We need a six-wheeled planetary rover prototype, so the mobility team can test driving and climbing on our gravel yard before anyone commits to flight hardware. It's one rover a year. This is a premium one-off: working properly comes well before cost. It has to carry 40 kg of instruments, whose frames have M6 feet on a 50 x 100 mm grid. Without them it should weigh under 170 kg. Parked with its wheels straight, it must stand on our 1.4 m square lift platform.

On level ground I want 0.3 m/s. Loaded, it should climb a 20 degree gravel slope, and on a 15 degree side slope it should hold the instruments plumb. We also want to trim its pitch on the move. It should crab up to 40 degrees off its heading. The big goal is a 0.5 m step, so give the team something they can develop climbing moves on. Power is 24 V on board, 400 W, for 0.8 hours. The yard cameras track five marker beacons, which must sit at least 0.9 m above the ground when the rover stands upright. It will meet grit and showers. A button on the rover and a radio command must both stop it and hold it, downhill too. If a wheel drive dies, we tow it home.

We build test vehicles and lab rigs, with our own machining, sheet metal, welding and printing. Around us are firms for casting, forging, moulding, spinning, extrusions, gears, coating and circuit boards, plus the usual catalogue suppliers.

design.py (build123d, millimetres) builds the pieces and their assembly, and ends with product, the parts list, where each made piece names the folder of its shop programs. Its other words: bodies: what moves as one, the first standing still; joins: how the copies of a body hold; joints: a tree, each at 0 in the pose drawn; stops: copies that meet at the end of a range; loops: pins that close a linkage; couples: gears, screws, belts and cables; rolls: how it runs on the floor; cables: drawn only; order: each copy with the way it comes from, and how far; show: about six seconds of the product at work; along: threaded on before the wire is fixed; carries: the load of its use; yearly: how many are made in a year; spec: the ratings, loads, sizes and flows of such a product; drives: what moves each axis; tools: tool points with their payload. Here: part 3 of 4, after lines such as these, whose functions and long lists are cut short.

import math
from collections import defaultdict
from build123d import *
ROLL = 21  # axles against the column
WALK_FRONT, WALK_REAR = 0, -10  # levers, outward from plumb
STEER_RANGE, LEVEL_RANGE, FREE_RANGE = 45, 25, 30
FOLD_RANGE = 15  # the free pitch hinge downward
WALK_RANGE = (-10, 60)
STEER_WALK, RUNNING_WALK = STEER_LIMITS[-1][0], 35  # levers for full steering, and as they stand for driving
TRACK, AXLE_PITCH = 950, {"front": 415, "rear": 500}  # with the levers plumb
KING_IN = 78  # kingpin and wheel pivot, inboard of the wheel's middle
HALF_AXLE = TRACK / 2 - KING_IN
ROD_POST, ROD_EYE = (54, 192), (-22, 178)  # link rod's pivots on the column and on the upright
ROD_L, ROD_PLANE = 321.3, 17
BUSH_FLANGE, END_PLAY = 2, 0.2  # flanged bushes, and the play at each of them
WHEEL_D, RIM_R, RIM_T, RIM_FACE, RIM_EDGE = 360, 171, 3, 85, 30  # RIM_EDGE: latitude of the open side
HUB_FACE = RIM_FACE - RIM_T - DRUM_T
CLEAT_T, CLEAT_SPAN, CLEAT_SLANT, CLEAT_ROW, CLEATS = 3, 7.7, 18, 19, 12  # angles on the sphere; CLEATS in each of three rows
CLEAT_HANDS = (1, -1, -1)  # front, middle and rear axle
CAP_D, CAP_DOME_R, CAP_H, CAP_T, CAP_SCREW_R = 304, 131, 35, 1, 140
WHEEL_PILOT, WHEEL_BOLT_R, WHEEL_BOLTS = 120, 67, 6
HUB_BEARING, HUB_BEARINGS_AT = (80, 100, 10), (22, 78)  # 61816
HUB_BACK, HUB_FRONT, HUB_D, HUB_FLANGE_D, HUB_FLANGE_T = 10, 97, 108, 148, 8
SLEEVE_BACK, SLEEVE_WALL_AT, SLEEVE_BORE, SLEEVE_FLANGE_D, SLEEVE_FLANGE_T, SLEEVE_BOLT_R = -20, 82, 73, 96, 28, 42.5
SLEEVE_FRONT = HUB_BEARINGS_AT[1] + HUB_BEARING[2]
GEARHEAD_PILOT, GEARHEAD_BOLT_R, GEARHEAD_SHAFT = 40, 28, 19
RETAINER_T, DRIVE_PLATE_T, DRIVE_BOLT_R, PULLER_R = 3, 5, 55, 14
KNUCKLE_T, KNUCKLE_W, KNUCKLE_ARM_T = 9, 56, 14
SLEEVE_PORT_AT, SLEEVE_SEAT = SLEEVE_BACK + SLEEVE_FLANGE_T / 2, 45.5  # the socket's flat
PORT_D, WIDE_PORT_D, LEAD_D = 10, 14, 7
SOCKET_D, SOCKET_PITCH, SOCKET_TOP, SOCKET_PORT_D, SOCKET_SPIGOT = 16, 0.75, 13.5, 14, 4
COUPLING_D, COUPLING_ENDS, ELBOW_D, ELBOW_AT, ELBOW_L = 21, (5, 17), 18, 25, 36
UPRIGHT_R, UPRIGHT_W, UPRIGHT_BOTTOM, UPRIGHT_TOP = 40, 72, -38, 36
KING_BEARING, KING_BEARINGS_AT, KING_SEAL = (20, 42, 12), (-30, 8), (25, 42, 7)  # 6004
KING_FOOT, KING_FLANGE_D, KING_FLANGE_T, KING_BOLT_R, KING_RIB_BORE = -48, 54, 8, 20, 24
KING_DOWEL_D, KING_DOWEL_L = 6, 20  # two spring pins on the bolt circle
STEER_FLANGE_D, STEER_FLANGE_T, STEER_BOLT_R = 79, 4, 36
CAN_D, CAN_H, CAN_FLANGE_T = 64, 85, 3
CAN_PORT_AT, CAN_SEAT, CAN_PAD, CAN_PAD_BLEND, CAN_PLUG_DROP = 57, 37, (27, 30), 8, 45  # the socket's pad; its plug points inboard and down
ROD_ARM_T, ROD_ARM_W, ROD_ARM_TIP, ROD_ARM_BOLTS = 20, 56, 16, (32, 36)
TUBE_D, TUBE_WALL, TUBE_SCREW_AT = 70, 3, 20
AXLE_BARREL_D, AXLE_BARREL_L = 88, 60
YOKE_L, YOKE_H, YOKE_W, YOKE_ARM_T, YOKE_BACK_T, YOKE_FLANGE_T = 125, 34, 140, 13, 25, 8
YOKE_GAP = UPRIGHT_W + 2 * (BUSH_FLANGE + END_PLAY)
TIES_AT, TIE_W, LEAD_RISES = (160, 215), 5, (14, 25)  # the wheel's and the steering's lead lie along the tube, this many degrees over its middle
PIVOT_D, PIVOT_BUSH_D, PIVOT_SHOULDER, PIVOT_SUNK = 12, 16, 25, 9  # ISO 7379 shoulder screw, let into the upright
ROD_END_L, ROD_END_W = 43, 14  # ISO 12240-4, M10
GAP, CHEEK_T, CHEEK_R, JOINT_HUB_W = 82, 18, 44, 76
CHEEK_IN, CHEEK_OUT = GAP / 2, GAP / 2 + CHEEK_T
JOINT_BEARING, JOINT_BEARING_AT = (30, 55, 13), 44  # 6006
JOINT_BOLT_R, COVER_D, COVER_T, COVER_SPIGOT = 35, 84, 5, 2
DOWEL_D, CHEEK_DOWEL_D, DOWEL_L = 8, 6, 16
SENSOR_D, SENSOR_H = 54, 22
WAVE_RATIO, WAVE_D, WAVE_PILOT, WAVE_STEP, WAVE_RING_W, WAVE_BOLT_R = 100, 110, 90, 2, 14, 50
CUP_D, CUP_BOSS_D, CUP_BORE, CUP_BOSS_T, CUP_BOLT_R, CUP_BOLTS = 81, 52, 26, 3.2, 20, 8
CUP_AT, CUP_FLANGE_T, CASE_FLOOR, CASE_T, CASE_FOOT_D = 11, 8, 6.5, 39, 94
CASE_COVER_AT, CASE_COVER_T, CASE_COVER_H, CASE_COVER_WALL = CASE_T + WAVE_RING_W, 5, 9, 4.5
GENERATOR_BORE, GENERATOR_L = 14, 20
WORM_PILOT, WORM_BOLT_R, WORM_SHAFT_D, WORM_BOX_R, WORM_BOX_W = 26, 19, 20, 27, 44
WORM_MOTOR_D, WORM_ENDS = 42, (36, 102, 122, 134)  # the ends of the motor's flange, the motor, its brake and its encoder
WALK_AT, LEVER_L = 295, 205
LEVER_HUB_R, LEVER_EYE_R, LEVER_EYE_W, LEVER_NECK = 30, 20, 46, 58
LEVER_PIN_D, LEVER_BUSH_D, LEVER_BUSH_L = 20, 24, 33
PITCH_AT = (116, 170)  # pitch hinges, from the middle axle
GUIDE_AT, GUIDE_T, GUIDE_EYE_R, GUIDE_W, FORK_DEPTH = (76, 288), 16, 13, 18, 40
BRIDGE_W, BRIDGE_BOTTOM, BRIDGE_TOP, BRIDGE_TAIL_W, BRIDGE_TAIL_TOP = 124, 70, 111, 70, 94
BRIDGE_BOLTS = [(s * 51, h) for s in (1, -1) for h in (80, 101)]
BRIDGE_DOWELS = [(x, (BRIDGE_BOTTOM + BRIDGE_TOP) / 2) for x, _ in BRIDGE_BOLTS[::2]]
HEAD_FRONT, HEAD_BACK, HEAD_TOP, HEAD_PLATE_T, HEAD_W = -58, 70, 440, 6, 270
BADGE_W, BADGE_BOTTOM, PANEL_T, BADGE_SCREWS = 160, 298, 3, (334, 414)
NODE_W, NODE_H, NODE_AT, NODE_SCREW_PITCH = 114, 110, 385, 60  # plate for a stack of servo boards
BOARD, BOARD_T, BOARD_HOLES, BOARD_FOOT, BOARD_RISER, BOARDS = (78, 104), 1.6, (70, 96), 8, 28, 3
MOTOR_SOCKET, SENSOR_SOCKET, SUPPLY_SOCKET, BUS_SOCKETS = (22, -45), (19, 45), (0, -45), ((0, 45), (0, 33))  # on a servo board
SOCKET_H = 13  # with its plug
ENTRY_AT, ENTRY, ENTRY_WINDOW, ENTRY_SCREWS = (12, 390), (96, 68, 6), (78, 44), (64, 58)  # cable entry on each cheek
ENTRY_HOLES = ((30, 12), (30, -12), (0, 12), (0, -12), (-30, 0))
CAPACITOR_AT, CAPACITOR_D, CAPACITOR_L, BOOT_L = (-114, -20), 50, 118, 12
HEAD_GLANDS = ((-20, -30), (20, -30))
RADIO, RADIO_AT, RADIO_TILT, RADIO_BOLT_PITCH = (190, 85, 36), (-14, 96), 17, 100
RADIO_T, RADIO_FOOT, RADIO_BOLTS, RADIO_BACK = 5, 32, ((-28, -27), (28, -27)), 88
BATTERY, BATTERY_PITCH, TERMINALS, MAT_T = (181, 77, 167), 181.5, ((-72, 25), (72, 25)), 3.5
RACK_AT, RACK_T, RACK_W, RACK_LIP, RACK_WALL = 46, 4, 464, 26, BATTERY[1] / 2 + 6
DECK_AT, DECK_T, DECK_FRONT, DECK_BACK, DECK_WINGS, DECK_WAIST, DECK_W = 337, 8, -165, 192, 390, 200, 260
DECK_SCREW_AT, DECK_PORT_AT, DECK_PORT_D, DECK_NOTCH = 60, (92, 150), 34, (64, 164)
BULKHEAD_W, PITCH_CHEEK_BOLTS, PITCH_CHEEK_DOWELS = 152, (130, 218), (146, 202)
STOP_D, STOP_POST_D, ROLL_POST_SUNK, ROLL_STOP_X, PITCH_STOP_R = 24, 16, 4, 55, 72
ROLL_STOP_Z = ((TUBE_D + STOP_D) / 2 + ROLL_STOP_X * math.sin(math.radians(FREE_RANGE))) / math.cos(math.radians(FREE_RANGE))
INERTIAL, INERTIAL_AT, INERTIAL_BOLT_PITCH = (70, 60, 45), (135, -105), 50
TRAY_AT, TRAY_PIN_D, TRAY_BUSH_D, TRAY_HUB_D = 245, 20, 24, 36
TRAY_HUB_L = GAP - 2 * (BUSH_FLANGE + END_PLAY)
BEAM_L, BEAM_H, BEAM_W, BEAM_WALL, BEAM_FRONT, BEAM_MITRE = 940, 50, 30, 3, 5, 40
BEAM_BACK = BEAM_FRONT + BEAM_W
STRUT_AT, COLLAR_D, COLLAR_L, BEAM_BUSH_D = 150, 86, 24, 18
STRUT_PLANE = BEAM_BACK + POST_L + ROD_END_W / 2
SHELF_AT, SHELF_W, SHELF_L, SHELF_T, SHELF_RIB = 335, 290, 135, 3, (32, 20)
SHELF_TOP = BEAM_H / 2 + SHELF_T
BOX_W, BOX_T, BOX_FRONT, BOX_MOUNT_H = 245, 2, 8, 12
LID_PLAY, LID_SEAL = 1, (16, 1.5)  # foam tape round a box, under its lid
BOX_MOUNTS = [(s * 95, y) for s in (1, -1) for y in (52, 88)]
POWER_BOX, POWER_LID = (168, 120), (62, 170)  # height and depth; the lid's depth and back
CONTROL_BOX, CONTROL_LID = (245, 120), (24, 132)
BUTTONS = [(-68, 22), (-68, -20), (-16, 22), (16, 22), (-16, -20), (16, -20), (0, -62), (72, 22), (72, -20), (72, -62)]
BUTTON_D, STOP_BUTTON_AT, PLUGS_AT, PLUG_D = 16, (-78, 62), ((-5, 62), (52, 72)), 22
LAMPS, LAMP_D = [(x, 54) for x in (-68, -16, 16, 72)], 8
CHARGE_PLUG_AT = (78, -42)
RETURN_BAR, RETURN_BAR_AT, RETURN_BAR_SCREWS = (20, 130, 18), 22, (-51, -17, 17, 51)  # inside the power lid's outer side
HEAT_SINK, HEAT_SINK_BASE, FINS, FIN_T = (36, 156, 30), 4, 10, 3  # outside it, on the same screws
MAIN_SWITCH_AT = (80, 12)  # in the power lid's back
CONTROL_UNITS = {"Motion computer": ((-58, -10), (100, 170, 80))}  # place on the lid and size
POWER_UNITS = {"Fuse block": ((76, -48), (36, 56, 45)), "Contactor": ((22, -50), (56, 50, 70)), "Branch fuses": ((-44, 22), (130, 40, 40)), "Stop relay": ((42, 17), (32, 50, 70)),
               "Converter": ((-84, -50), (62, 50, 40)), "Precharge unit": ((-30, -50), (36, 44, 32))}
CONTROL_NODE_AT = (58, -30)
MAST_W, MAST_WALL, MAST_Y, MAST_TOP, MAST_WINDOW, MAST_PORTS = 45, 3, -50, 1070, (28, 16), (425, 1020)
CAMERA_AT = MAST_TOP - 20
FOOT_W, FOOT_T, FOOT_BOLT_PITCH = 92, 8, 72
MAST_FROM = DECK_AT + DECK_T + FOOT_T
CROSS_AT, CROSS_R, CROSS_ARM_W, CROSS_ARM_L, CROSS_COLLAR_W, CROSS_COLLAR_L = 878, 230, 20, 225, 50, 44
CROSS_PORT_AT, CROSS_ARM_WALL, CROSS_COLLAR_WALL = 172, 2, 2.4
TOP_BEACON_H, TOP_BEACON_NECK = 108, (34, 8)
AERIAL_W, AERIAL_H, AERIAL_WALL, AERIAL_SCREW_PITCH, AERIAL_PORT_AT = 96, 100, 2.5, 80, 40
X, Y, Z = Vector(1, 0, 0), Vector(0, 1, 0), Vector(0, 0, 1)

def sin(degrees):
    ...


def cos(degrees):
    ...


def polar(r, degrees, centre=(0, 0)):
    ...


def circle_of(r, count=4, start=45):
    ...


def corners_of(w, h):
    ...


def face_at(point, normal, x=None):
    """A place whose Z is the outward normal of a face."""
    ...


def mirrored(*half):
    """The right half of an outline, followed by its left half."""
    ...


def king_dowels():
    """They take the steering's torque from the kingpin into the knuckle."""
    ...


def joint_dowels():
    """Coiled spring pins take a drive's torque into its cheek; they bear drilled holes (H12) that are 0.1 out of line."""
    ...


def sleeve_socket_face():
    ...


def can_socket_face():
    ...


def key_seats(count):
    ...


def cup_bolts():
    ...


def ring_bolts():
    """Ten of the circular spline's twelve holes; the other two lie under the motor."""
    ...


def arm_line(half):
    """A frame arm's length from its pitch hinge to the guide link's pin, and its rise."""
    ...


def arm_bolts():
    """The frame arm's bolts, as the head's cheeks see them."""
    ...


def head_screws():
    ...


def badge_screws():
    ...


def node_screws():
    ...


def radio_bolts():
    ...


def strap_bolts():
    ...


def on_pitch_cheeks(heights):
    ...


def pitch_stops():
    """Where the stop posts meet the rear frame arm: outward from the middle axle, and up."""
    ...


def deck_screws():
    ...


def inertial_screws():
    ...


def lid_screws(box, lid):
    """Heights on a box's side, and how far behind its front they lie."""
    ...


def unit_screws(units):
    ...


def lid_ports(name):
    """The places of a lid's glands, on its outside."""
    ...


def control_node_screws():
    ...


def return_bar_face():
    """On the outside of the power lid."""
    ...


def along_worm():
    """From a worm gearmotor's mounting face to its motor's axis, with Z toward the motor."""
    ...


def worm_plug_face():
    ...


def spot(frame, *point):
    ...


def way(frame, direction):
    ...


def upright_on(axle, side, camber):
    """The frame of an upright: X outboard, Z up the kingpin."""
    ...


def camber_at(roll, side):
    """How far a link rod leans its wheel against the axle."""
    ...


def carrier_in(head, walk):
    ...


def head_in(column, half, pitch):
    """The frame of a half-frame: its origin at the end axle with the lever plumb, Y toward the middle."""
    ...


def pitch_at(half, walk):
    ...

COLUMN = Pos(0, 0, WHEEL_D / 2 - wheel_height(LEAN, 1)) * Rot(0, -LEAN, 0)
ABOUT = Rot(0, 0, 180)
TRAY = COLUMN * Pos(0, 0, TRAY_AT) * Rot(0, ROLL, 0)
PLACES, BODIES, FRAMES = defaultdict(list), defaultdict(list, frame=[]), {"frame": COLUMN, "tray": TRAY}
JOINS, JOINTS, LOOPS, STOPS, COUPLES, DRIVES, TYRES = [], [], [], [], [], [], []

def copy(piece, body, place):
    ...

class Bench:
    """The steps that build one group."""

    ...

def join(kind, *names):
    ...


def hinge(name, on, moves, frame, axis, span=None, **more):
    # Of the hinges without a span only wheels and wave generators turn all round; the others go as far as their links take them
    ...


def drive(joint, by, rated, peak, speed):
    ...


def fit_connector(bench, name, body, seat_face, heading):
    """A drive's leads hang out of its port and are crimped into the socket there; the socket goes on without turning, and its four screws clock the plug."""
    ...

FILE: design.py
def build_wheel(name, axial, hand):
    """Rim, drum and cleats, welded."""
    body, bench = f"{name} wheel", Bench(f"{name} wheel")
    rim = bench.fit("Rim", body, axial * face_at((0, 0, RIM_FACE - RIM_T), -Z))
    join("weld", rim, bench.fit("Drum", body, axial * face_at((0, 0, HUB_FACE), -Z), Z, 200))
    cleats = []
    for k in range(CLEATS):
        places = [axial * Rot(0, 0, (k + (row == 0) / 2) * 360 / CLEATS) * Rot(0, -row * CLEAT_ROW, 0) * Rot(90 + hand * CLEAT_SLANT, 0, 0) for row in (0, 1, -1)]
        cleats += bench.fit_all("Cleat", body, places, X, 40)
    join("weld", rim, *cleats)
    TYRES.append([f"{name} drive", rim, *cleats])
    return bench


def build_hub_drive(name, axial, side):
    knuckle, wheel = f"{name} knuckle", f"{name} wheel"
    shell = Bench(f"{name} hub")
    hub = shell.fit("Hub", wheel, axial)
    rings = [shell.bearing("61816", axial * Pos(0, 0, at), come, knuckle, wheel) for at, come in zip(HUB_BEARINGS_AT, (-Z, Z))]
    # The hub is warmed to 90 C, and the outer rings go in with high-strength retaining compound, which holds them on past the heat at which the fit ends
    join("press", hub, *[outer for _, outer in rings], shell.fit("Hub seal", wheel, axial * Pos(0, 0, HUB_BACK + 1), -Z))
    bench = Bench(f"{name} hub drive")
    sleeve = bench.fit("Drive sleeve", knuckle, axial)
    join("glue", sleeve, *[inner for inner, _ in rings])  # weak retaining compound, which a puller breaks
    bench.take(shell, way(axial, Z))
    face = axial * Pos(0, 0, SLEEVE_WALL_AT)
    motor = bench.unit(face, -Z, knuckle, ("Wheel gearhead", "Wheel motor", "Wheel brake", "Wheel encoder"), wheel, "Wheel gearhead shaft", face)
    drive(f"{name} drive", motor, 36, 70, 112)  # 0.32 N m x 160 x 0.7; the peak at 10 A
    bench.fit("Retainer", knuckle, axial * Pos(0, 0, SLEEVE_FRONT))
    bench.screws("Button screw M5x16", knuckle, axial, circle_of(GEARHEAD_BOLT_R), SLEEVE_FRONT + RETAINER_T)  # class 10.9 at 6 N m, so that the actuator does not slip at its peak
    join("glue", motor[1], bench.fit("Drive plate", wheel, axial * Pos(0, 0, HUB_FRONT)))  # weak retaining compound, so that reversing does not fret the key
    bench.screws("Screw M5x16", wheel, axial, circle_of(DRIVE_BOLT_R), HUB_FRONT + DRIVE_PLATE_T)
    fit_connector(bench, f"{name} wheel", knuckle, axial * sleeve_socket_face(), way(axial, Y * side))
    angle = bench.fit("Knuckle", knuckle, FRAMES[knuckle] * Pos(KING_IN, 0, 0), -X)
    bench.screws("Screw M5x16", knuckle, axial * face_at((0, 0, SLEEVE_BACK - KNUCKLE_T), -Z), circle_of(SLEEVE_BOLT_R), 0, 120)
    return bench, angle


def build_upright(name, frame, side):
    """An upright with its steering and hub drives; both plugs face the side of the axle on which their leads lie."""
    body, knuckle = f"{name} upright", f"{name} knuckle"
    FRAMES[body] = FRAMES[knuckle] = frame
    FRAMES[f"{name} wheel"] = axial = frame * face_at((KING_IN, 0, 0), X, Z)
    bench, top = Bench(body), frame * Pos(0, 0, UPRIGHT_TOP)
    upright = bench.fit("Upright", body, frame)
    rings = [bench.bearing("6004", frame * Pos(0, 0, at), come, knuckle, body) for at, come in zip(KING_BEARINGS_AT, (-Z, Z))]
    join("press", upright, *[outer for _, outer in rings], bench.fit("Kingpin seal", body, frame * Pos(0, 0, UPRIGHT_BOTTOM), -Z))
    kingpin = bench.fit("Kingpin", knuckle, frame, -Z)
    bench.fit("Locknut", knuckle, frame * Pos(0, 0, KING_BEARINGS_AT[1] + KING_BEARING[2]))
    motor = bench.unit(top, Z, body, ("Steering gearhead", "Steering motor", "Steering brake", "Steering encoder"), knuckle, "Steering gearhead shaft", top)
    join("glue", kingpin, motor[1])  # weak retaining compound fills the hexagon's play, so that the wheel does not shimmy; it lets go when warmed
    drive(f"{name} steering", motor, 30, 50, 25)  # 0.36 N m x 120 x 0.7; the peak at 4 A; a knock over 80 N m slips the brake
    can = top * Pos(0, 0, STEER_FLANGE_T) * Rot(0, 0, 90 + 90 * side)
    bench.fit("Steering can", body, can)
    bench.screws("Screw M4x14", body, top, circle_of(STEER_BOLT_R), STEER_FLANGE_T + CAN_FLANGE_T, 110)
    fit_connector(bench, f"{name} steering", body, can * can_socket_face(), way(frame, -X * cos(CAN_PLUG_DROP) - Z * sin(CAN_PLUG_DROP)))
    back = frame * face_at((-UPRIGHT_R, 0, 0), -X, -Y)
    bench.fit("Rod arm", body, back)
    bench.screws("Screw M6x30", body, back, corners_of(*ROD_ARM_BOLTS), ROD_ARM_T)
    hub_drive, angle = build_hub_drive(name, axial, side)
    bench.take(hub_drive, way(frame, -Z))
    under = frame * face_at((0, 0, KING_FOOT - KNUCKLE_ARM_T), -Z)
    bench.screws("Screw M5x20", knuckle, under, circle_of(KING_BOLT_R), 0)
    for pin in bench.screws("Knuckle pin", knuckle, under, king_dowels(), -KING_DOWEL_L):  # driven in before the screws are tightened; the two shear at 460 N m
        join("press", pin, angle, kingpin)
    levers = {f"{half} walking": STEER_WALK - walk for half, walk in (("front", WALK_FRONT), ("rear", WALK_REAR)) if name.startswith((half, "middle"))}
    hinge(f"{name} steering", body, knuckle, frame, Z, (-STEER_RANGE, STEER_RANGE), after=levers)
    hinge(f"{name} drive", knuckle, f"{name} wheel", axial, Z if way(frame, X).X > 0 else -Z)
    return bench


def wheel_name(name, frame, side):
    return f"{name} {'left' if way(frame, X).X * side > 0 else 'right'}"


def build_axle(name, carrier, roll):
    body, bench = f"{name} axle", Bench(f"{name} axle")
    FRAMES[body] = frame = carrier * Rot(0, roll, 0)
    hub = bench.fit("Axle hub", body, frame)
    for side in (1, -1):
        half, wheel = frame * Rot(0, 0, 90 - 90 * side), wheel_name(name, frame, side)
        tube = bench.fit("Axle tube", body, half * Pos(AXLE_BARREL_L / 2, 0, 0), X)
        if name == "middle":
            collar = frame * face_at((side * STRUT_AT, 0, 0), X, -Y) * Rot(0, 0, -90)
            join("glue", tube, bench.fit("Strut collar", body, collar, Z * side, 200))
            bench.fit("Set screw M6x8", body, collar * face_at((0, -TUBE_D / 2 - 8, 0), -Y))
        fork, end = Bench(f"{wheel} yoke"), half * Pos(HALF_AXLE, 0, 0)
        yoke = fork.fit("Yoke", body, end)
        for s in (1, -1):
            bush = end * face_at((0, s * YOKE_GAP / 2, 0), -Y * s)
            join("press", yoke, fork.put([copy("Pivot bush", body, bush)], path=[way(bush, Z) * 25, way(end, X) * 60]))
        bench.take(fork, way(half, X))
        join("glue", tube, hub, yoke)
        for s in (1, -1):
            bench.fit_all("Button screw M6x10", body, [half * face_at((x, 0, s * TUBE_D / 2), Z * s) for x in (AXLE_BARREL_L / 2 + TUBE_SCREW_AT, HALF_AXLE - YOKE_L - TUBE_SCREW_AT)])
        for x in TIES_AT[name == "middle":]:
            tie = frame * face_at((side * x, 0, 0), -X, -Y)
            join("tie", bench.put([copy("Cable tie", body, tie)], in_place="tied"), tube)
        upright = upright_on(frame, side, camber_at(roll, side))
        bench.take(build_upright(wheel, upright, side), way(half, X))
        for s in (1, -1):
            bench.fit("Pivot screw", f"{wheel} upright", upright * face_at((0, s * (UPRIGHT_W / 2 - PIVOT_SUNK + PIVOT_SHOULDER), 0), Y * s))  # its shoulder bears in the upright's bore, so 8 N m seats it
        hinge(f"{wheel} camber", body, f"{wheel} upright", upright, Y)
    return bench


def build_rod(body, piece, start, end, normal, start_body, end_body):
    """A rod with a rod end and a jam nut screwed on each end."""
    FRAMES[body] = Plane(origin=start, x_dir=end - start, z_dir=normal).location
    bench = Bench(body)
    bench.fit(piece, body, face_at((start + end) / 2, end - start, normal))
    for here, there, owner in ((start, end, start_body), (end, start, end_body)):
        place = Plane(origin=here, x_dir=there - here, z_dir=normal).location
        bench.fit("Jam nut", body, place * face_at((ROD_END_L, 0, 0), X), -Z, 60)
        bench.put([copy("Rod end", body, place), copy("Rod end ball", owner, place)], way(place, -X), 60)
    hinge(f"{body} pivot", start_body, body, FRAMES[body], Z)  # both ends are balls, but the rod moves in one plane
    LOOPS.append({"between": [body, end_body], "at": end, "axis": normal})
    return bench


def fit_link_rods(bench, name, carrier, body):
    inward = way(carrier, Y)
    for side in (1, -1):
        wheel = wheel_name(name, carrier, side)
        post = carrier * Pos(side * ROD_POST[0], ROD_PLANE, ROD_POST[1])
        eye = spot(FRAMES[f"{wheel} upright"], ROD_EYE[0], 0, ROD_EYE[1]) + inward * ROD_PLANE
        bench.fit("Washer M10", f"{wheel} upright", face_at(eye - inward * (ROD_PLANE - ROD_ARM_TIP / 2), inward, way(carrier, X)), Z, 15)
        rod = build_rod(f"{wheel} rod", "Link rod", post.position, eye, inward, body, f"{wheel} upright")
        bench.take(rod, path=[inward * 8, way(carrier, X) * side * 50, inward * 250])
        bench.fit("Rod post", body, post * face_at((0, CHEEK_IN - ROD_PLANE, 0), -Y), Vector(side, -2, 0).normalized(), 60)
        bench.fit("Button screw M10x45", body, post * face_at((0, -ROD_END_W / 2, 0), -Y))
        bench.fit("Button screw M10x30", f"{wheel} upright", face_at(eye + inward * ROD_END_W / 2, inward, way(carrier, X)))

def fit_joint(bench, fixed, fixed_body, moving, moving_body, driven_cheek=None):
    """Shaft, bearings and potentiometer of a frame joint; Z points to the shaft's shoulder and its drive, and the moving X to a key."""
    group, face = Bench(f"{moving_body} shaft"), fixed * Pos(0, 0, CHEEK_OUT)
    shaft = group.fit("Drive shaft" if driven_cheek else "Hinge shaft", moving_body, moving)
    if driven_cheek:
        case = group.fit("Gear case", fixed_body, face, -Z, 170)
    near = group.bearing("6006", fixed * Pos(0, 0, JOINT_BEARING_AT), -Z, moving_body, fixed_body)
    group.fit("Spacer ring", moving_body, moving * Pos(0, 0, JOINT_HUB_W / 2), -Z)
    for place in key_seats(2 if driven_cheek else 1):
        group.fit("Hub key", moving_body, moving * place)
    bench.take(group, way(fixed, Z), 170)
    if driven_cheek:
        bench.screws("Button screw M6x20", fixed_body, face, circle_of(JOINT_BOLT_R), CASE_FLOOR)
        for pin in bench.screws("Dowel", fixed_body, face, joint_dowels(), CASE_FLOOR - DOWEL_L):  # driven in through the seated case, before its screws are tightened
            join("press", pin, case, driven_cheek)
    bench.fit("Spacer ring", moving_body, moving * face_at((0, 0, -JOINT_HUB_W / 2), -Z))
    far = bench.bearing("6006", fixed * face_at((0, 0, -JOINT_BEARING_AT), -Z), Z, moving_body, fixed_body)
    join("press", shaft, near[0], far[0])  # the far ring is pressed on against an anvil at the shaft's shoulder end, which is still open
    if not driven_cheek:
        bench.fit("Blind cover", fixed_body, face)
        bench.screws("Button screw M6x20", fixed_body, face, circle_of(JOINT_BOLT_R), COVER_T)
    back = fixed * face_at((0, 0, -CHEEK_OUT), -Z)
    bench.fit("Sensor cover", fixed_body, back)
    bench.screws("Button screw M6x20", fixed_body, back, circle_of(JOINT_BOLT_R), COVER_T)
    sensor = back * Pos(0, 0, COVER_T)
    join("glue", shaft, bench.unit(sensor, Z, fixed_body, ("Potentiometer",), moving_body, "Potentiometer spindle", sensor)[1])  # weak retaining compound


def fit_frame_drive(bench, joint, fixed, fixed_body, moving, moving_body, axis, motor, plug):
    """The gear set and gearmotor of a driven frame joint; the motor points along the fixed frame's Y."""
    rotor, case, cup = f"{joint} rotor", fixed * Pos(0, 0, CHEEK_OUT), moving * Pos(0, 0, CHEEK_OUT)
    flexspline = bench.fit("Flexspline", moving_body, cup)
    bench.screws("Screw M8x12", moving_body, cup, cup_bolts(), CUP_AT + CUP_BOSS_T)  # class 12.9 at 41 N m: 8 x 30 kN x 0.15 x 20 mm holds 720 N m
    bench.fit("Circular spline", fixed_body, case)
    group, cover = Bench(f"{joint} gearmotor"), case * Pos(0, 0, CASE_COVER_AT)
    FRAMES[rotor] = face = cover * Pos(0, 0, CASE_COVER_H)
    FRAMES[f"{joint} motor"] = line = face * along_worm()
    group.fit("Gear cover", fixed_body, cover)
    unit = [copy("Worm gearhead", fixed_body, face), *[copy(piece, fixed_body, line) for piece in (motor, "Worm brake", "Worm encoder")], copy("Worm gearhead shaft", rotor, face)]
    group.put(unit, way(face, Z))
    group.screws("Button screw M5x12", fixed_body, face * face_at((0, 0, -CASE_COVER_WALL), -Z), circle_of(WORM_BOLT_R), 0)
    generator, end = group.fit("Wave generator", rotor, case, -Z), cover * face_at((0, 0, -GENERATOR_L), -Z)
    group.fit("End washer", rotor, end)
    group.fit("Button screw M5x12", rotor, end * Pos(0, 0, 2))
    bench.take(group, way(face, Z), 100)
    bench.screws("Screw M5x30", fixed_body, cover, ring_bolts(), CASE_COVER_T)  # class 12.9 at 9 N m, on bare faces: 10 x 10.5 kN x 0.15 x 50 mm holds 790 N m
    bench.fit(plug, fixed_body, face * worm_plug_face(), Z, 30)
    hinge(rotor, fixed_body, rotor, face, axis)
    COUPLES.append({"follows": rotor, "drive": joint, "ratio": -WAVE_RATIO, "between": [generator, flexspline], "unit": True})
    drive(joint, [unit[0], unit[-1]], 190, 430, 5)  # 0.18 N m x 38 x 0.45 x 100 x 0.63; the peak at 7 A, which is the gear set's repeated peak


def stack_boards(bench, name, body, plate):
    """Three servo boards, one at a time. Each gets all its plugs, pushed straight on from the front, before the next one's risers go in."""
    FRAMES[f"{name} node"], z, travel = plate, PANEL_T, HEAD_BACK - HEAD_FRONT + 10
    for piece, length in (("Board foot", BOARD_FOOT), *[("Board riser", BOARD_RISER)] * (BOARDS - 1)):
        bench.screws(piece, body, plate, corners_of(*BOARD_HOLES), z, travel)
        bench.fit("Servo board", body, plate * Pos(0, 0, z + length), Z, travel)
        z += length + BOARD_T
    bench.screws("Screw M3x6", body, plate, corners_of(*BOARD_HOLES), z, travel)


def pitch_joint(half):
    """The frame arm's place: X along it, Z on the pitch hinge."""
    rise = arm_line(half)[1]
    return FRAMES[f"{half} half"] * face_at((0, AXLE_PITCH[half] - PITCH_AT[0], PITCH_AT[1]), X, Vector(0, -cos(rise), sin(rise)))


def fit_batteries(bench):
    """They ride behind the rear axle, where their weight grips the rear wheels and does not lift the front ones."""
    body, rack = "rear carrier", FRAMES["rack"]
    floor, under = rack * Pos(0, 0, RACK_T), rack * face_at((0, 0, 0), -Z)
    join("glue", "Battery rack-1", bench.fit("Battery mat", body, floor, Z, 30))
    stands = [floor * Pos(s * BATTERY_PITCH / 2, 0, MAT_T) * ABOUT for s in (1, -1)]
    lift = [way(rack, Z) * (RACK_LIP - RACK_T + 1), way(rack, -Y) * 200]
    batteries = [bench.put([copy("Battery", body, stand)], path=lift) for stand in stands]
    bench.put([copy("Battery strap", body, floor)], path=lift)
    bench.screws("Screw M5x16", body, floor, strap_bolts(), BOX_T, 40)
    bench.screws("Nut M5", body, under, strap_bolts(), 0, 20)
    for battery, stand in zip(batteries, stands):
        for at in TERMINALS:
            piece = "Terminal fuse" if stand is stands[0] and at is TERMINALS[1] else "Terminal cover"
            join("press", battery, bench.fit(piece, body, stand * Pos(*at, BATTERY[2]), Z, 12))  # lug and fuse are bolted to the post under these covers


def entry_face(side):
    """On a head's cheek; X runs inward."""
    return face_at((side * CHEEK_OUT, *ENTRY_AT), X * side, Y)


def build_head(bench, name, head):
    """The boards are stacked in the head while its front and top are open. Each lead comes in through a cheek's window, and hangs there until its far end is reached."""
    half, back = f"{name} half", head * face_at((0, HEAD_BACK + PANEL_T, NODE_AT), -Y)
    bench.put([copy("Head back", half, back)], way(head, Z), 300)
    bench.screws("Button screw M4x10", half, back * Rot(0, 180, 0), node_screws(), 0)
    stack_boards(bench, name, half, back)
    for side in (1, -1):
        bench.fit("Cable entry", half, head * entry_face(side), Z, 20)
        bench.screws("Button screw M4x14", half, head * entry_face(side), corners_of(*ENTRY_SCREWS), ENTRY[2], 30)


def fit_head_plate(bench, name, head):
    half, lid, top = f"{name} half", Bench(f"{name} head plate"), head * Pos(0, 0, HEAD_TOP)
    lid.fit("Front head plate" if name == "front" else "Head plate", half, top)
    join("press", *[lid.fit(piece, half, top * Pos(*CAPACITOR_AT), -Z) for piece in ("Capacitor", "Terminal boot")])
    lid.screws("Nut M8", half, top, [CAPACITOR_AT], HEAD_PLATE_T)
    lid.screws("Gland", half, top, HEAD_GLANDS, HEAD_PLATE_T)
    bench.take(lid, way(head, Z))
    bench.screws("Screw M5x16", half, top, head_screws(), HEAD_PLATE_T)


def build_bridge(body, carrier):
    bench = Bench(f"{body} bridge")
    bridge = bench.fit("Bridge", body, carrier)
    for s in (1, -1):
        bush = carrier * face_at((s * (LEVER_EYE_W / 2 + BUSH_FLANGE + END_PLAY), 0, WALK_AT - LEVER_L), -X * s)
        join("press", bridge, bench.put([copy("Lever bush", body, bush)], path=[way(bush, Z) * (LEVER_BUSH_L + 2), way(carrier, Z) * 60]))
        join("press", bridge, *bench.fit_all("Short dowel", body, [carrier * face_at((x, s * (CHEEK_IN - DOWEL_L / 2), z), Y * s) for x, z in BRIDGE_DOWELS]))
    return bench, bridge


def build_half(name, head, walk, roll):
    """A half-frame with its head, lever, carrier and axle."""
    half, lever_body, guide_body, carrier_body = (f"{name} {part}" for part in ("half", "lever", "guide", "carrier"))
    FRAMES[half], FRAMES[carrier_body] = head, (carrier := carrier_in(head, walk))
    down, bench = Vector(0, -sin(walk), -cos(walk)), Bench(half)
    arm = bench.fit("Frame arm" if name == "front" else "Long frame arm", half, pitch_joint(name))

    FRAMES[guide_body] = guide = head * face_at((0, *GUIDE_AT), X, down)
    links = Bench(guide_body)
    join("press", links.fit("Guide link", guide_body, guide), *links.screws("Guide bush", guide_body, guide, ((0, 0), (LEVER_L, 0)), GUIDE_T / 2))
    bench.take(links, way(guide, X))
    join("press", arm, bench.fit("Guide pin", half, guide * Pos(0, 0, -50)))
    cheeks = []
    for s in (1, -1):
        cheeks.append(bench.fit("Head cheek", half, head * face_at((CHEEK_IN if s > 0 else -CHEEK_OUT, 0, 0), X, Y), Z * s))
        bench.fit_all("Screw M8x30", half, [head * face_at((s * CHEEK_OUT, *at), X * s) for at in arm_bolts()])

    FRAMES[lever_body] = lever = head * face_at((0, 0, WALK_AT), X, down)
    pivot, eye = head * face_at((0, 0, WALK_AT), X, Y), bench.fit("Lever", lever_body, lever, X)
    fit_joint(bench, pivot, half, lever, lever_body, cheeks[0])
    build_head(bench, name, head)
    fit_frame_drive(bench, f"{name} walking", pivot, half, lever, lever_body, -Z, "Worm motor", "Red grease plug")
    hinge(f"{name} walking", half, lever_body, pivot, -Z, [a - walk for a in WALK_RANGE])
    fit_head_plate(bench, name, head)

    links, bridge = build_bridge(carrier_body, carrier)
    bench.take(links, way(carrier, -Z))
    join("press", eye, bench.fit("Lever pin", lever_body, lever * Pos(LEVER_L, 0, -60), Z, 140))
    join("press", bridge, bench.fit("Short guide pin", carrier_body, guide * Pos(LEVER_L, 0, -BRIDGE_TAIL_W / 2)))
    horn = bench.fit("Horn cheek", carrier_body, carrier * face_at((0, CHEEK_OUT, 0), -Y), -Z, 60)
    bench.fit_all("Screw M8x30", carrier_body, [carrier * face_at((x, CHEEK_OUT, z), Y) for x, z in BRIDGE_BOLTS])
    outer = carrier * face_at((0, -CHEEK_IN, 0), -Y)
    bench.fit("Front cheek", carrier_body, outer, Z, 60)
    if name == "front":
        bench.screws("Screw M8x30", carrier_body, outer, BRIDGE_BOLTS, CHEEK_T)
    else:
        FRAMES["rack"] = carrier * Pos(0, -CHEEK_OUT - RACK_T - RACK_WALL, RACK_AT)
        bench.fit("Battery rack", carrier_body, FRAMES["rack"], -Y)
        bench.screws("Button screw M8x35", carrier_body, outer, BRIDGE_BOLTS, CHEEK_T + RACK_T, 120)
    hinge(f"{name} carrier pivot", lever_body, carrier_body, lever * Pos(LEVER_L, 0, 0), Z)
    hinge(f"{name} guide pivot", half, guide_body, guide, Z)
    LOOPS.append({"between": [guide_body, carrier_body], "at": spot(guide, LEVER_L, 0, 0), "axis": way(guide, Z)})

    axle, axis = f"{name} axle", Z if roll > 0 else -Z
    bench.take(build_axle(name, carrier, roll), way(carrier, -Z))
    fixed, moving = carrier * face_at((0, 0, 0), Y, -Z), FRAMES[axle] * face_at((0, 0, 0), Y, Z)
    fit_joint(bench, fixed, carrier_body, moving, axle, horn)
    fit_frame_drive(bench, f"{name} levelling", fixed, carrier_body, moving, axle, axis, "Levelling motor", "Grey grease plug")
    hinge(f"{name} levelling", carrier_body, axle, fixed, axis, (-LEVEL_RANGE - ROLL, LEVEL_RANGE - ROLL))
    fit_link_rods(bench, name, carrier, carrier_body)

    badge = head * face_at((0, HEAD_FRONT, 0), -Y)  # it closes the head once both frame drives are plugged into the foremost board
    bench.fit("Badge plate", half, badge)
    bench.screws("Button screw M4x10", half, badge, badge_screws(), PANEL_T)
    return bench, arm


def build_bulkhead(name, frame):
    """A bulkhead with the cheeks of its pitch hinge, which lie toward the frame's +Y."""
    bench = Bench(f"{name} bulkhead")
    bulkhead = bench.fit("Bulkhead", "frame", frame * face_at((0, CHEEK_OUT, 0), -Y))
    join("press", bulkhead, *bench.fit_all("Short dowel", "frame", [frame * face_at((x, CHEEK_OUT - DOWEL_L / 2, z), Y) for x, z in on_pitch_cheeks(PITCH_CHEEK_DOWELS)]))
    cheeks = [bench.fit("Pitch cheek", "frame", frame * face_at((x, 0, 0), X, Y), X) for x in (-CHEEK_OUT, CHEEK_IN)]
    bench.fit_all("Button screw M8x30", "frame", [frame * face_at((x, CHEEK_IN, z), -Y) for x, z in on_pitch_cheeks(PITCH_CHEEK_BOLTS)])
    return bench, bulkhead, cheeks


def build_stop(name, piece, place):
    bench = Bench(name)
    post = bench.fit(piece, "frame", place)
    sleeve = bench.fit("Stop sleeve", "frame", place * Pos(0, 0, 11))
    join("glue", post, sleeve)
    return bench, sleeve


def build_tray():
    bench, middle = Bench("tray"), TRAY * face_at((0, 0, 0), Y)
    beam = bench.fit("Tray beam", "tray", TRAY * Pos(0, BEAM_FRONT + BEAM_W / 2, 0))
    hub = bench.fit("Tray hub", "tray", middle, -Z)
    shelves = [bench.fit("Shelf", "tray", TRAY * Pos(s * SHELF_AT, 0, SHELF_TOP)) for s in (1, -1)]
    bushes = bench.fit_all("Beam bush", "tray", [TRAY * face_at((s * STRUT_AT, BEAM_BACK, 0), -Y) for s in (1, -1)])
    join("weld", beam, hub, *bushes, *shelves)
    join("press", hub, *[bench.fit("Tray bush", "tray", TRAY * face_at((0, s * TRAY_HUB_L / 2, 0), Y * s)) for s in (1, -1)])
    hinge("tray pivot", "frame", "tray", TRAY, Y)
    return bench


def fit_panel_part(bench, piece, nut, place, inside):
    bench.fit(piece, "tray", place)
    bench.put([copy(nut, "tray", place * face_at((0, 0, -BOX_T), -Z))], path=[way(place, -Z) * 30, inside * 160])


def fit_box(main, name, side, size, lid_size, units):
    """A box on four spacers, with its electronics on the lid, which draws out rearward."""
    shelf, bench, back = TRAY * Pos(side * SHELF_AT, 0, SHELF_TOP), Bench(f"{name} box"), way(TRAY, Y)
    FRAMES[bench.name] = middle = shelf * Pos(0, 0, BOX_MOUNT_H + size[0] / 2)
    box = bench.fit(f"{name.title()} box", "tray", front := middle * face_at((0, BOX_FRONT, 0), Y))
    nuts = [copy("Clinch nut M5", "tray", shelf * Pos(x, y, BOX_MOUNT_H + BOX_T)) for x, y in BOX_MOUNTS]
    bench.put(nuts, path=[way(TRAY, Z) * 10, back * 160])
    join("press", box, *nuts)
    if name == "control":
        for piece, nut, places in (("Button", "Nut M16x1", BUTTONS), ("Lamp", "Nut M8x0.75", LAMPS)):
            for x, z in places:
                fit_panel_part(bench, piece, nut, middle * face_at((x, BOX_FRONT, z), -Y), back)
        for piece, at in (("Stop button", STOP_BUTTON_AT), *[("Plug", at) for at in PLUGS_AT]):
            fit_panel_part(bench, piece, "Nut M22x1", middle * Pos(*at, size[0] / 2), back)
    else:
        fit_panel_part(bench, "Charging socket", "Nut M22x1", middle * face_at((BOX_W / 2, *CHARGE_PLUG_AT), X), back)
    join("glue", box, bench.fit(f"{name.title()} lid seal", "tray", front, Z, 30))

    module = Bench(f"{name} lid")
    FRAMES[module.name] = lid = middle * face_at((0, lid_size[1], 0), -Y)
    outside = lid * Rot(180, 0, 0)
    module.fit(f"{name.title()} lid", "tray", lid)
    module.fit_all("Gland", "tray", [lid * port for port in lid_ports(name)])
    module.fit_all("Nut M16x1.5", "tray", [lid * port * face_at((0, 0, -BOX_T), -Z) for port in lid_ports(name)])
    if name == "power":
        fit_panel_part(module, "Main switch", "Nut M22x1", lid * face_at((*MAIN_SWITCH_AT, 0), -Z), -back)
        module.fit("Return bar", "tray", lid * return_bar_face() * Pos(0, 0, -BOX_T), -X)
        module.fit("Heat sink", "tray", lid * return_bar_face())
        module.screws("Button screw M4x12", "tray", lid * return_bar_face(), [(0, y) for y in RETURN_BAR_SCREWS], HEAT_SINK_BASE)
    for piece, (at, _) in units.items():
        module.fit(piece, "tray", lid * Pos(*at, BOX_T), Z, 140)
    module.screws("Button screw M4x10", "tray", outside, [(x, -y) for x, y in unit_screws(units)], 0)
    if name == "control":
        node, plate = Bench("middle node"), lid * Pos(*CONTROL_NODE_AT, BOX_T)
        node.fit("Node plate", "tray", plate)
        stack_boards(node, "middle", "tray", plate)
        module.take(node, way(lid, Z))
        module.screws("Screw M4x14", "tray", lid, control_node_screws(), BOX_T + PANEL_T, 110)
        module.screws("Nut M4", "tray", outside, [(x, -y) for x, y in control_node_screws()], 0)
    bench.take(module, back)
    for s in (1, -1):
        bench.fit_all("Tapping screw", "tray", [middle * face_at((s * (BOX_W / 2 + LID_PLAY + BOX_T), BOX_FRONT + y, z), X * s) for z, y in lid_screws(size, lid_size)])

    main.screws("Box spacer", "tray", shelf, BOX_MOUNTS, 0)
    main.take(bench, way(TRAY, Z))
    under = shelf * face_at((0, 0, -SHELF_T), -Z)
    main.screws("Screw M5x20", "tray", under, [(x, -y) for x, y in BOX_MOUNTS], 0, 30)


def build_mast():
    bench, axis = Bench("mast"), COLUMN * Pos(0, MAST_Y, 0)
    mast = bench.fit("Mast", "frame", axis * Pos(0, 0, MAST_FROM))
    join("weld", mast, bench.fit("Mast foot", "frame", axis * Pos(0, 0, MAST_FROM - FOOT_T), -Z), bench.fit("Mast cap", "frame", axis * Pos(0, 0, MAST_TOP)))
    cross, arms = Bench("cross"), [axis * Pos(0, 0, CROSS_AT) * Rot(0, 0, a) for a in range(0, 360, 90)]
    collar = cross.fit("Cross collar", "frame", axis * Pos(0, 0, CROSS_AT - CROSS_COLLAR_L / 2))
    tubes = [cross.fit("Cross arm", "frame", arm * face_at((CROSS_COLLAR_W / 2, 0, 0), X, Z)) for arm in arms]
    join("weld", collar, *tubes)
    bench.take(cross, way(axis, Z))
    join("weld", mast, collar)
    join("press", mast, *bench.fit_all("Wide grommet", "frame", [axis * face_at((0, MAST_W / 2, z), Y) for z in MAST_PORTS]))
    bench.fit("Camera", "frame", axis * face_at((0, MAST_W / 2 - MAST_WALL, CAMERA_AT), -Y))
    bench.fit("Button screw M4x10", "frame", axis * face_at((0, MAST_W / 2, CAMERA_AT), Y))
    for arm, tube in zip(arms, tubes):
        join("press", tube, bench.fit("Wide grommet", "frame", arm * face_at((CROSS_PORT_AT, 0, -CROSS_ARM_W / 2), -Z)))
        bench.put([copy(piece, "frame", arm * Pos(CROSS_R, 0, CROSS_ARM_W / 2)) for piece in ("Beacon", "Beacon top")], way(axis, Z))
        under = arm * face_at((CROSS_R, 0, -CROSS_ARM_W / 2), -Z)
        bench.fit("Wide washer", "frame", under)
        bench.fit("Nut M8", "frame", under * Pos(0, 0, 2))
    top = axis * Pos(0, 0, MAST_TOP + FOOT_T)
    bench.fit("Mast beacon", "frame", top)  # its lead is fed down the mast first, and turns with it
    FRAMES["aerial"] = base = top * Pos(0, 0, TOP_BEACON_H)
    under = base * face_at((0, 0, 0), -Z)
    join("press", bench.fit("Aerial base", "frame", base), bench.fit("Grommet", "frame", under * Pos(0, -AERIAL_PORT_AT, 0)))
    bench.fit("Button screw M8x16", "frame", base * Pos(0, 0, PANEL_T))
    bench.fit("Aerial", "frame", base * Pos(0, 0, PANEL_T))
    bench.screws("Button screw M4x10", "frame", under, mirrored((28, 0)), 0)
    bench.fit("Aerial cover", "frame", base * Pos(0, 0, PANEL_T))
    bench.screws("Long tapping screw", "frame", under, corners_of(AERIAL_SCREW_PITCH, AERIAL_SCREW_PITCH), 0)
    return bench


def build_rover():
    main, back, turned_round = Bench("rover"), way(COLUMN, Y), COLUMN * ABOUT

    # Middle column round the middle axle
    bench, front_bulkhead, front_cheeks = build_bulkhead("front", turned_round)
    main.take(bench)
    posts, sleeves = mirrored((ROLL_STOP_X, ROLL_STOP_Z)), []
    for x, z in posts:
        bench, sleeve = build_stop(f"roll stop {len(sleeves) + 1}", "Roll stop post", COLUMN * face_at((x, -CHEEK_IN, z), Y))
        main.take(bench, back)
        sleeves.append(sleeve)
    main.fit_all("Screw M8x30", "frame", [COLUMN * face_at((x, -CHEEK_OUT, z), -Y) for x, z in posts])
    main.take(build_axle("middle", turned_round, -ROLL), back)
    fit_link_rods(main, "middle", turned_round, "frame")
    bench, rear_bulkhead, _ = build_bulkhead("rear", COLUMN)
    main.take(bench, back)
    main.fit_all("Screw M8x30", "frame", [COLUMN * face_at((x, CHEEK_OUT, z), Y) for x, z in posts])
    fit_joint(main, turned_round * face_at((0, 0, 0), Y), "frame", FRAMES["middle axle"] * face_at((0, 0, 0), Y, Z), "middle axle")
    hinge("free roll", "frame", "middle axle", COLUMN, Y, (-FREE_RANGE - ROLL, FREE_RANGE - ROLL), holds_by="load")  # the ground under its wheels sets each free hinge
    for angle, sleeve, tube in zip((-FREE_RANGE, FREE_RANGE), sleeves, ("Axle tube-2", "Axle tube-1")):
        STOPS.append({"joint": "free roll", "at": angle - ROLL, "between": [tube, sleeve]})

    # Rear half on its free hinge
    pitch = pitch_at("rear", WALK_REAR)
    head = head_in(turned_round, "rear", pitch)
    bench, arm = build_half("rear", head, WALK_REAR, -ROLL)
    stand = head * Pos(0, RADIO_BACK, HEAD_TOP + HEAD_PLATE_T)
    bench.fit("Radio bracket", "rear half", stand)
    bench.screws("Button screw M5x12", "rear half", stand, RADIO_BOLTS, RADIO_T, 140)
    FRAMES["radio"] = face = stand * face_at((RADIO_AT[0], -RADIO_T, RADIO_AT[1]), -Y) * Rot(0, 0, RADIO_TILT)
    bench.fit("Radio", "rear half", face, Y)
    bench.fit_all("Button screw M4x12", "rear half", [stand * face_at((x, 0, z), Y) for x, z in radio_bolts()])
    main.take(bench, back, 500)
    pivot = turned_round * face_at((0, -PITCH_AT[0], PITCH_AT[1]), X, Y)
    fit_joint(main, pivot, "frame", pitch_joint("rear"), "rear half")
    hinge("free pitch", "frame", "rear half", pivot, -Z, (pitch - FOLD_RANGE, pitch + FREE_RANGE), holds_by="load")
    for name, angle, (y, z) in zip(("upper", "lower"), (FREE_RANGE, -FOLD_RANGE), pitch_stops()):
        bench, sleeve = build_stop(f"{name} pitch stop", "Stop post", COLUMN * face_at((-CHEEK_IN, y, z), X))
        main.take(bench, way(COLUMN, Vector(0, 0.3, math.copysign(1, angle)).normalized()), 60)
        STOPS.append({"joint": "free pitch", "at": round(pitch + angle, 2), "between": [arm, sleeve]})
    for s in (1, -1):
        main.fit_all("Screw M8x30", "frame", [COLUMN * face_at((s * CHEEK_OUT, y, z), X * s) for y, z in pitch_stops()])

    # Tray, kept parallel to the middle axle by two struts
    main.take(build_tray(), way(COLUMN, Z))
    join("press", main.fit("Tray pin", "frame", COLUMN * face_at((0, 60, TRAY_AT), -Y), Z, 130), front_bulkhead, rear_bulkhead)
    for s, side in ((1, "left"), (-1, "right")):
        low, high = COLUMN * Rot(0, ROLL, 0) * Pos(s * STRUT_AT, 0, 0), TRAY * Pos(s * STRUT_AT, 0, 0)
        main.fit("Rod post", "tray", high * face_at((0, BEAM_BACK, 0), Y), Z, 60)
        main.take(build_rod(f"{side} strut", "Tray strut", spot(low, 0, STRUT_PLANE, 0), spot(high, 0, STRUT_PLANE, 0), back, "middle axle", "tray"), back, 60)
        main.fit("Button screw M10x30", "middle axle", low * face_at((0, STRUT_PLANE + ROD_END_W / 2, 0), Y))
        main.fit("Screw M10x75", "tray", high * face_at((0, STRUT_PLANE + ROD_END_W / 2, 0), Y))
        main.fit("Nut M10", "tray", high * face_at((0, BEAM_FRONT - 2, 0), -Y))

    # Front half on the lengthwise levelling drive
    head = head_in(COLUMN, "front", pitch_at("front", WALK_FRONT))
    main.take(build_half("front", head, WALK_FRONT, ROLL)[0], -back, 500)
    pivot = COLUMN * face_at((0, -PITCH_AT[0], PITCH_AT[1]), X, Z)
    fit_joint(main, pivot, "frame", pitch_joint("front"), "front half", front_cheeks[0])
    fit_frame_drive(main, "lengthwise levelling", pivot, "frame", pitch_joint("front"), "front half", -Z, "Levelling motor", "Grey grease plug")
    # Motor, worm and brake hold this hinge, and the controller folds it right down only once the front lever is out
    hinge("lengthwise levelling", "frame", "front half", pivot, -Z, (-LEVEL_RANGE, LEVEL_RANGE), after={"front walking": 45 - WALK_FRONT})

    # Boxes, deck and mast
    fit_box(main, "control", -1, CONTROL_BOX, CONTROL_LID, CONTROL_UNITS)
    fit_box(main, "power", 1, POWER_BOX, POWER_LID, POWER_UNITS)
    deck, level = Bench("deck"), COLUMN * Pos(0, 0, DECK_AT)
    join("press", deck.fit("Deck", "frame", level), *deck.screws("Deck grommet", "frame", level, mirrored(DECK_PORT_AT), DECK_T))
    deck.fit("Inertial unit", "frame", level * face_at((*INERTIAL_AT, 0), -Z))
    deck.screws("Button screw M4x14", "frame", level, inertial_screws(), DECK_T)
    main.take(deck, way(TRAY, Z))
    main.screws("Screw M6x20", "frame", level, deck_screws(), DECK_T)
    main.take(build_mast(), way(TRAY, Z))
    main.screws("Screw M6x16", "frame", level * Pos(0, MAST_Y, 0), corners_of(FOOT_BOLT_PITCH, FOOT_BOLT_PITCH), DECK_T + FOOT_T)
    fit_batteries(main)

    # Wheels and caps
    for name, hand in zip(("front", "middle", "rear"), CLEAT_HANDS):
        for s, side in ((1, "left"), (-1, "right")):
            axial, body = FRAMES[f"{name} {side} wheel"], f"{name} {side} wheel"
            main.take(build_wheel(f"{name} {side}", axial, hand * s), way(axial, Z), 230)
            main.screws("Screw M6x12", body, axial, circle_of(WHEEL_BOLT_R, WHEEL_BOLTS, 0), RIM_FACE)
            main.fit("Cap", body, axial * face_at((0, 0, RIM_FACE + CAP_H - CAP_T), -Z), -Z)
            main.screws("Tapping screw", body, axial, circle_of(CAP_SCREW_R, WHEEL_BOLTS, 0), RIM_FACE + CAP_T)
    return main.steps


ORDER = build_rover()


def placed(piece, shape):
    return [place * shape for place in PLACES[piece]]


# ---------------------------------------------------------------- cables
# Between two ties, glands or ports each has a tenth more length than the joints can ask

CABLES = []
ORANGE, WHITE, DARK, RED = "#e8813a plastic", "white plastic", "black rubber", "red plastic"


def on(body, *points, frame=None):
    """Points in a body's frame; a point may end in the cable's direction there."""
    frame = frame or FRAMES[body]
    return [[body, spot(frame, *p[:3]), way(frame, Vector(p[3]).normalized()) if len(p) > 3 else None] for p in points]


def backward(run):
    return [[body, at, heading and -heading] for body, at, heading in run[::-1]]


def cable(d, finish, *runs):
    stops = [stop for run in runs for stop in run]
    for before, stop, after in zip(stops[:1] + stops, stops, stops[1:] + stops[-1:]):
        legs = [(b[1] - a[1]).normalized() for a, b in ((before, stop), (stop, after)) if a is not b]
        stop[2] = stop[2] or sum(legs, Vector()).normalized()
    CABLES.append({"d": d, "finish": finish, "through": stops})


def out_of(box, port, *inside):
    """From a terminal in a box, out through a gland of its lid."""
    lid = FRAMES[f"{box} lid"]
    return on("tray", *inside, frame=lid) + on("tray", (0, 0, -9, Z), (0, 0, 26, Z), frame=lid * lid_ports(box)[port])


def entering(name, side, hole, *inside):
    """Through a hole of a head's cable entry, to a socket on a board."""
    y, z, _ = Vector(ENTRY_AT) + Vector(ENTRY_HOLES[hole])
    return on(f"{name} half", (side * (CHEEK_OUT + ENTRY[2] + 1), y, z, -X * side), (side * (CHEEK_OUT - 1), y, z, -X * side), *inside)


def on_board(k, socket, side=1):
    """The top of a socket in a head."""
    return (side * socket[0], HEAD_BACK - BOARD_FOOT - BOARD_T - k * (BOARD_RISER + BOARD_T) - SOCKET_H, NODE_AT + socket[1])


def wire_wheel(name, side):
    """The leads of a wheel and its steering, from their plugs to their last tie, clear of the drum as it steers; each drive's own leads end in its socket."""
    wheel, axle = wheel_name(name, FRAMES[f"{name} axle"], side), f"{name} axle"
    knuckle, upright = f"{wheel} knuckle", f"{wheel} upright"
    cable(4, RED, on(knuckle, (SLEEVE_SEAT - SOCKET_SPIGOT, 0, SLEEVE_PORT_AT, -X), (22, 0, -2, (-2, 0, 1)), frame=FRAMES[f"{wheel} wheel"]))
    cable(4, RED, on(upright, (0, 0, -SOCKET_SPIGOT), (0, 0, -18), frame=FRAMES[f"{wheel} steering plug"]))
    if wheel.endswith("left"):
        loops = (((42, -81, 60), (-3, -104, 34), (351, -107, -15), (291, -60, -40)), ((-52, -72, 15), (-84, -73, 12), (272, -72, 0), (247, -44, 15)))
    else:
        loops = (((48, -89, 55), (-19, -105, 57), (333, -76, 29), (276, -72, 16)), ((-48, -73, 44), (-66, -74, 37), (295, -65, 75), (258, -41, 33)))
    runs = []
    for body, part, loop, rise in zip((knuckle, upright), ("wheel", "steering"), loops, LEAD_RISES):
        y, z = polar((TUBE_D + LEAD_D) / 2, 180 - rise)
        runs.append([*on(body, (ELBOW_L, 0, ELBOW_AT, X), frame=FRAMES[f"{wheel} {part} plug"]), *on(upright, *[(a, side * b, c) for a, b, c in loop[:2]]),
                     *on(axle, *[(side * a, b, c) for a, b, c in loop[2:]], *[(side * x, y, z, -X * side) for x in (TIES_AT[1] + 8, TIES_AT[name == "middle"] - 4)])])
    return runs


def wire_node(name, body):
    """At each board a drive's lead parts into its cores for the motor and the signal socket; supply and bus go on from board to board."""
    (x, y), (u, v), pitch = MOTOR_SOCKET, SENSOR_SOCKET, BOARD_RISER + BOARD_T
    for k in range(BOARDS):
        top = FRAMES[f"{name} node"] * Pos(0, 0, PANEL_T + BOARD_FOOT + BOARD_T + k * pitch)
        for s in (1, -1):
            cable(4, WHITE, on(body, (s * x, y, SOCKET_H), (s * 30, -22, SOCKET_H - 2), (s * 30, 22, SOCKET_H - 2), (s * u, v, SOCKET_H), frame=top))
        if k + 1 < BOARDS:
            for finish, s in ((RED, -1), (DARK, 1)):
                leg = [(2 * s, y, SOCKET_H), (-10 + 2 * s, -12 + 2 * s, SOCKET_H + 2), (-32, 5 + 2 * s, SOCKET_H + 2)]
                cable(3.2, finish, on(body, *leg[:2], (*leg[2], -X), (-46, leg[2][1], SOCKET_H + 2 + pitch / 2, Z), *[(a, b, c + pitch) for a, b, c in leg[::-1]], frame=top))
            cable(3, WHITE, on(body, (*BUS_SOCKETS[1], SOCKET_H), (30, 5, SOCKET_H + 2, X), (46, 5, SOCKET_H + 2 + pitch / 2, Z), (30, 5, SOCKET_H + 2 + pitch, -X), (*BUS_SOCKETS[0], SOCKET_H + pitch), frame=top))

def wire_half(name):
    """Leads from the carrier rise beside the guide link, where walking does not stretch them."""
    half, carrier, axle = f"{name} half", f"{name} carrier", f"{name} axle"
    for side in (1, -1):
        board = (1 + side) // 2
        if wheel_name(name, FRAMES[half], side).endswith("left"):
            loops = (((124, -44, 23), (107, -26, 51)), ((128, -37, 29), (112, -18, 57)))
        else:
            loops = (((120, -50, 23), (104, -37, 55)), ((125, -40, 33), (117, -23, 60)))
        rises = (((86, 34, 101), (82, 88, 131), (80, 98, 268)), ((97, 29, 104), (90, 84, 132), (89, 101, 262)))
        if side > 0:
            ends = (((96, 62, 350), (89, 21, 373)), ((108, 63, 360), (96, 20, 396)))
        else:
            ends = (((89, 70, 334), (87, 48, 368)), ((99, 74, 350), (89, 49, 394)))
        inside = (([(35, -4, 369)], side), ([(17, -5, 403), (-20, 1, 367)], -side))
        for k, (run, loop, rise, end, (bends, channel)) in enumerate(zip(wire_wheel(name, side), loops, rises, ends, inside)):
            path = [(side * a, b, c) for a, b, c in (*loop, *rise, *end)]
            socket = on_board(board, MOTOR_SOCKET, channel)
            cable(LEAD_D, DARK, run, on(axle, *path[:2]), on(carrier, *path[2:4]), on(half, *path[4:]),
                  entering(name, side, 2 * board + 1 - k, *[(side * a, socket[1] - 5 + b, c) for a, b, c in bends], socket))
    # Levelling motor and potentiometer
    cable(6, DARK, on(carrier, (0, 0, WORM_ENDS[-1], Z), frame=FRAMES[f"{name} levelling motor"]), on(carrier, (-161, 138, 51), (-106, 104, 134)),
          on(half, (-99, 102, 268), (-91, 84, 390), (-78, 37, 425), (-88, -7, 401)), entering(name, -1, 4, (-30, -18, 380), on_board(2, MOTOR_SOCKET, -1)))
    cable(4, DARK, on(carrier, (SENSOR_D / 2, -75, 0, X), (53, -60, 22), (66, -33, 75), (74, 32, 116), (71, 84, 135)),
          on(half, (72, 97, 267), (78, 80, 380), (75, 40, 422), (87, -8, 408)), entering(name, 1, 4, (10, -19, 400), on_board(2, SENSOR_SOCKET, -1)))
    # Walking potentiometer and capacitor
    cable(4, DARK, on(half, (-75, 0, WALK_AT + SENSOR_D / 2, Z), (-84, 10, 361)), entering(name, -1, 3, (-23, 10, 382), on_board(1, SENSOR_SOCKET)))
    cable(5, DARK, on(half, (*CAPACITOR_AT, HEAD_TOP - CAPACITOR_L - 4, -Z), (*CAPACITOR_AT, HEAD_TOP - CAPACITOR_L - BOOT_L - 1, -Z), (-112, 0, 289), (-107, 25, 312), (-94, 16, 388)),
          entering(name, -1, 2, (-9, 6, 374), on_board(1, SUPPLY_SOCKET)))
    # Walking motor and its encoder, through the glands
    leads = ((4, 7, [(120, -12, 480), (15, -8, 496)], [(-12, -26, 410), (8, -19, 410), on_board(2, SENSOR_SOCKET)]), (6, -7, [(129, -35, 478), (48, -32, 501)], [on_board(2, MOTOR_SOCKET)]))
    for (x, y), (d, offset, crest, end) in zip(HEAD_GLANDS, leads):
        cable(d, WHITE, on(half, (offset, 4, WORM_ENDS[-1], Z), frame=FRAMES[f"{name} walking motor"]), on(half, *crest, (x, y, HEAD_TOP + 32, -Z), (x, y, HEAD_TOP - 4, -Z), *end))
    wire_node(name, half)


def through_deck(side, x, y):
    return on("frame", *[(side * DECK_PORT_AT[0] + x, DECK_PORT_AT[1] + y, z, -Z) for z in (DECK_AT + 20, DECK_AT - 12)])


def wire_middle():
    """The control box's three boards serve the middle axle and the column."""
    (right_wheel, right_steering), (left_wheel, left_steering) = wire_wheel("middle", 1), wire_wheel("middle", -1)
    cable(LEAD_D, DARK, out_of("control", 11, (80, -75, 28), (77, -10, 35), (91, 34, 33)), on("tray", (-212, 214, 200)), on("frame", (-82, 227, 453)), through_deck(-1, -7, 0),
          on("frame", (-110, 176, 234)), on("middle axle", (102, -190, 28), (128, -114, -6), (165, -73, 4)), backward(right_wheel))
    cable(LEAD_D, DARK, out_of("control", 12, (36, -75, 28), (48, -12, 37), (66, 36, 31)), on("tray", (-232, 226, 200)), on("frame", (-74, 244, 458)), through_deck(-1, 0, 7),
          on("frame", (-102, 184, 234)), on("middle axle", (100, -190, 40), (131, -112, 8), (162, -75, 16)), backward(right_steering))
    cable(LEAD_D, DARK, out_of("control", 0, (77, 15, 57), (93, 54, 48)), on("tray", (-206, 204, 222), (-128, 202, 216)), on("frame", (58, 158, 526), (116, 130, 476)),
          through_deck(1, 10, 0), on("frame", (124, 166, 216)), on("middle axle", (-141, -137, 25), (-175, -63, 8)), backward(left_wheel))
    cable(LEAD_D, DARK, out_of("control", 1, (39, 15, 57), (62, 56, 46)), on("tray", (-228, 216, 224), (-128, 214, 220)), on("frame", (58, 170, 530), (116, 142, 478)),
          through_deck(1, 6, 8), on("frame", (121, 176, 220)), on("middle axle", (-142, -144, 39), (-169, -68, 20)), backward(left_steering))
    cable(6, DARK, out_of("control", 2, (39, 15, 86), (45, 64, 62)), on("tray", (-260, 258, 234), (-130, 254, 226)), on("frame", (46, 184, 492), (92, 142, 434)),
          through_deck(1, 6, -8), on("frame", (104, 130, 230), (102, 70, 132), (100, -40, 122), (96, -116, 96), (104, -232, 95), (127, -279, 115)),
          on("frame", (0, 0, WORM_ENDS[-1], -Z), frame=FRAMES["lengthwise levelling motor"]))
    cable(4, WHITE, out_of("control", 3, (44, 15, 86), (34, 39, 62), (20, 68, 34)), on("tray", (-276, 226, 242), (-198, 220, 240)), on("frame", (-84, 156, 416)),
          through_deck(-1, 6, -5), on("frame", (-94, 120, 236), (-94, 50, 134), (-92, -50, 124), (-76, -97, 150)))
    cable(5, WHITE, out_of("control", 4, (77, 15, 86), (92, 72, 62)), on("tray", (-213, 184, 275)),
          on("frame", (-19, 110, 580), (14, 100, 480), (34, 40, 420), (92, 6, 394), (142, 30, 414), (116, 96, 420)), through_deck(1, -3, -10), on("frame", (76, 122, 197, -Z)))
    cable(5, WHITE, out_of("control", 5, (77, 15, 57), (74, 71, 55)), on("tray", (-230, 198, 266)), on("frame", (0, 130, 500), (60, 80, 456), (110, 66, 440), (106, 70, 400), (73, 110, 391)),
          through_deck(1, -10, 0), on("frame", (74, 184, 280), (80, 190, 220), (80, 160, 96), (48, 100, 40), (22, 77, 16)))
    cable(5, WHITE, out_of("control", 6, (-8, 56, 48, X), (28, 82, 44)), on("tray", (-254, 249, 265)), on("frame", (0, 230, 569), (67, 191, 533), (96, 164, 456)),
          through_deck(1, -3, 10), on("frame", (83, 140, 290), (43, 98, 298), (16, 66, 298, -Y), (16, -62, 298, -Y), (50, -102, 304), (100, -105, 306, X)))
    wire_node("middle", "tray")
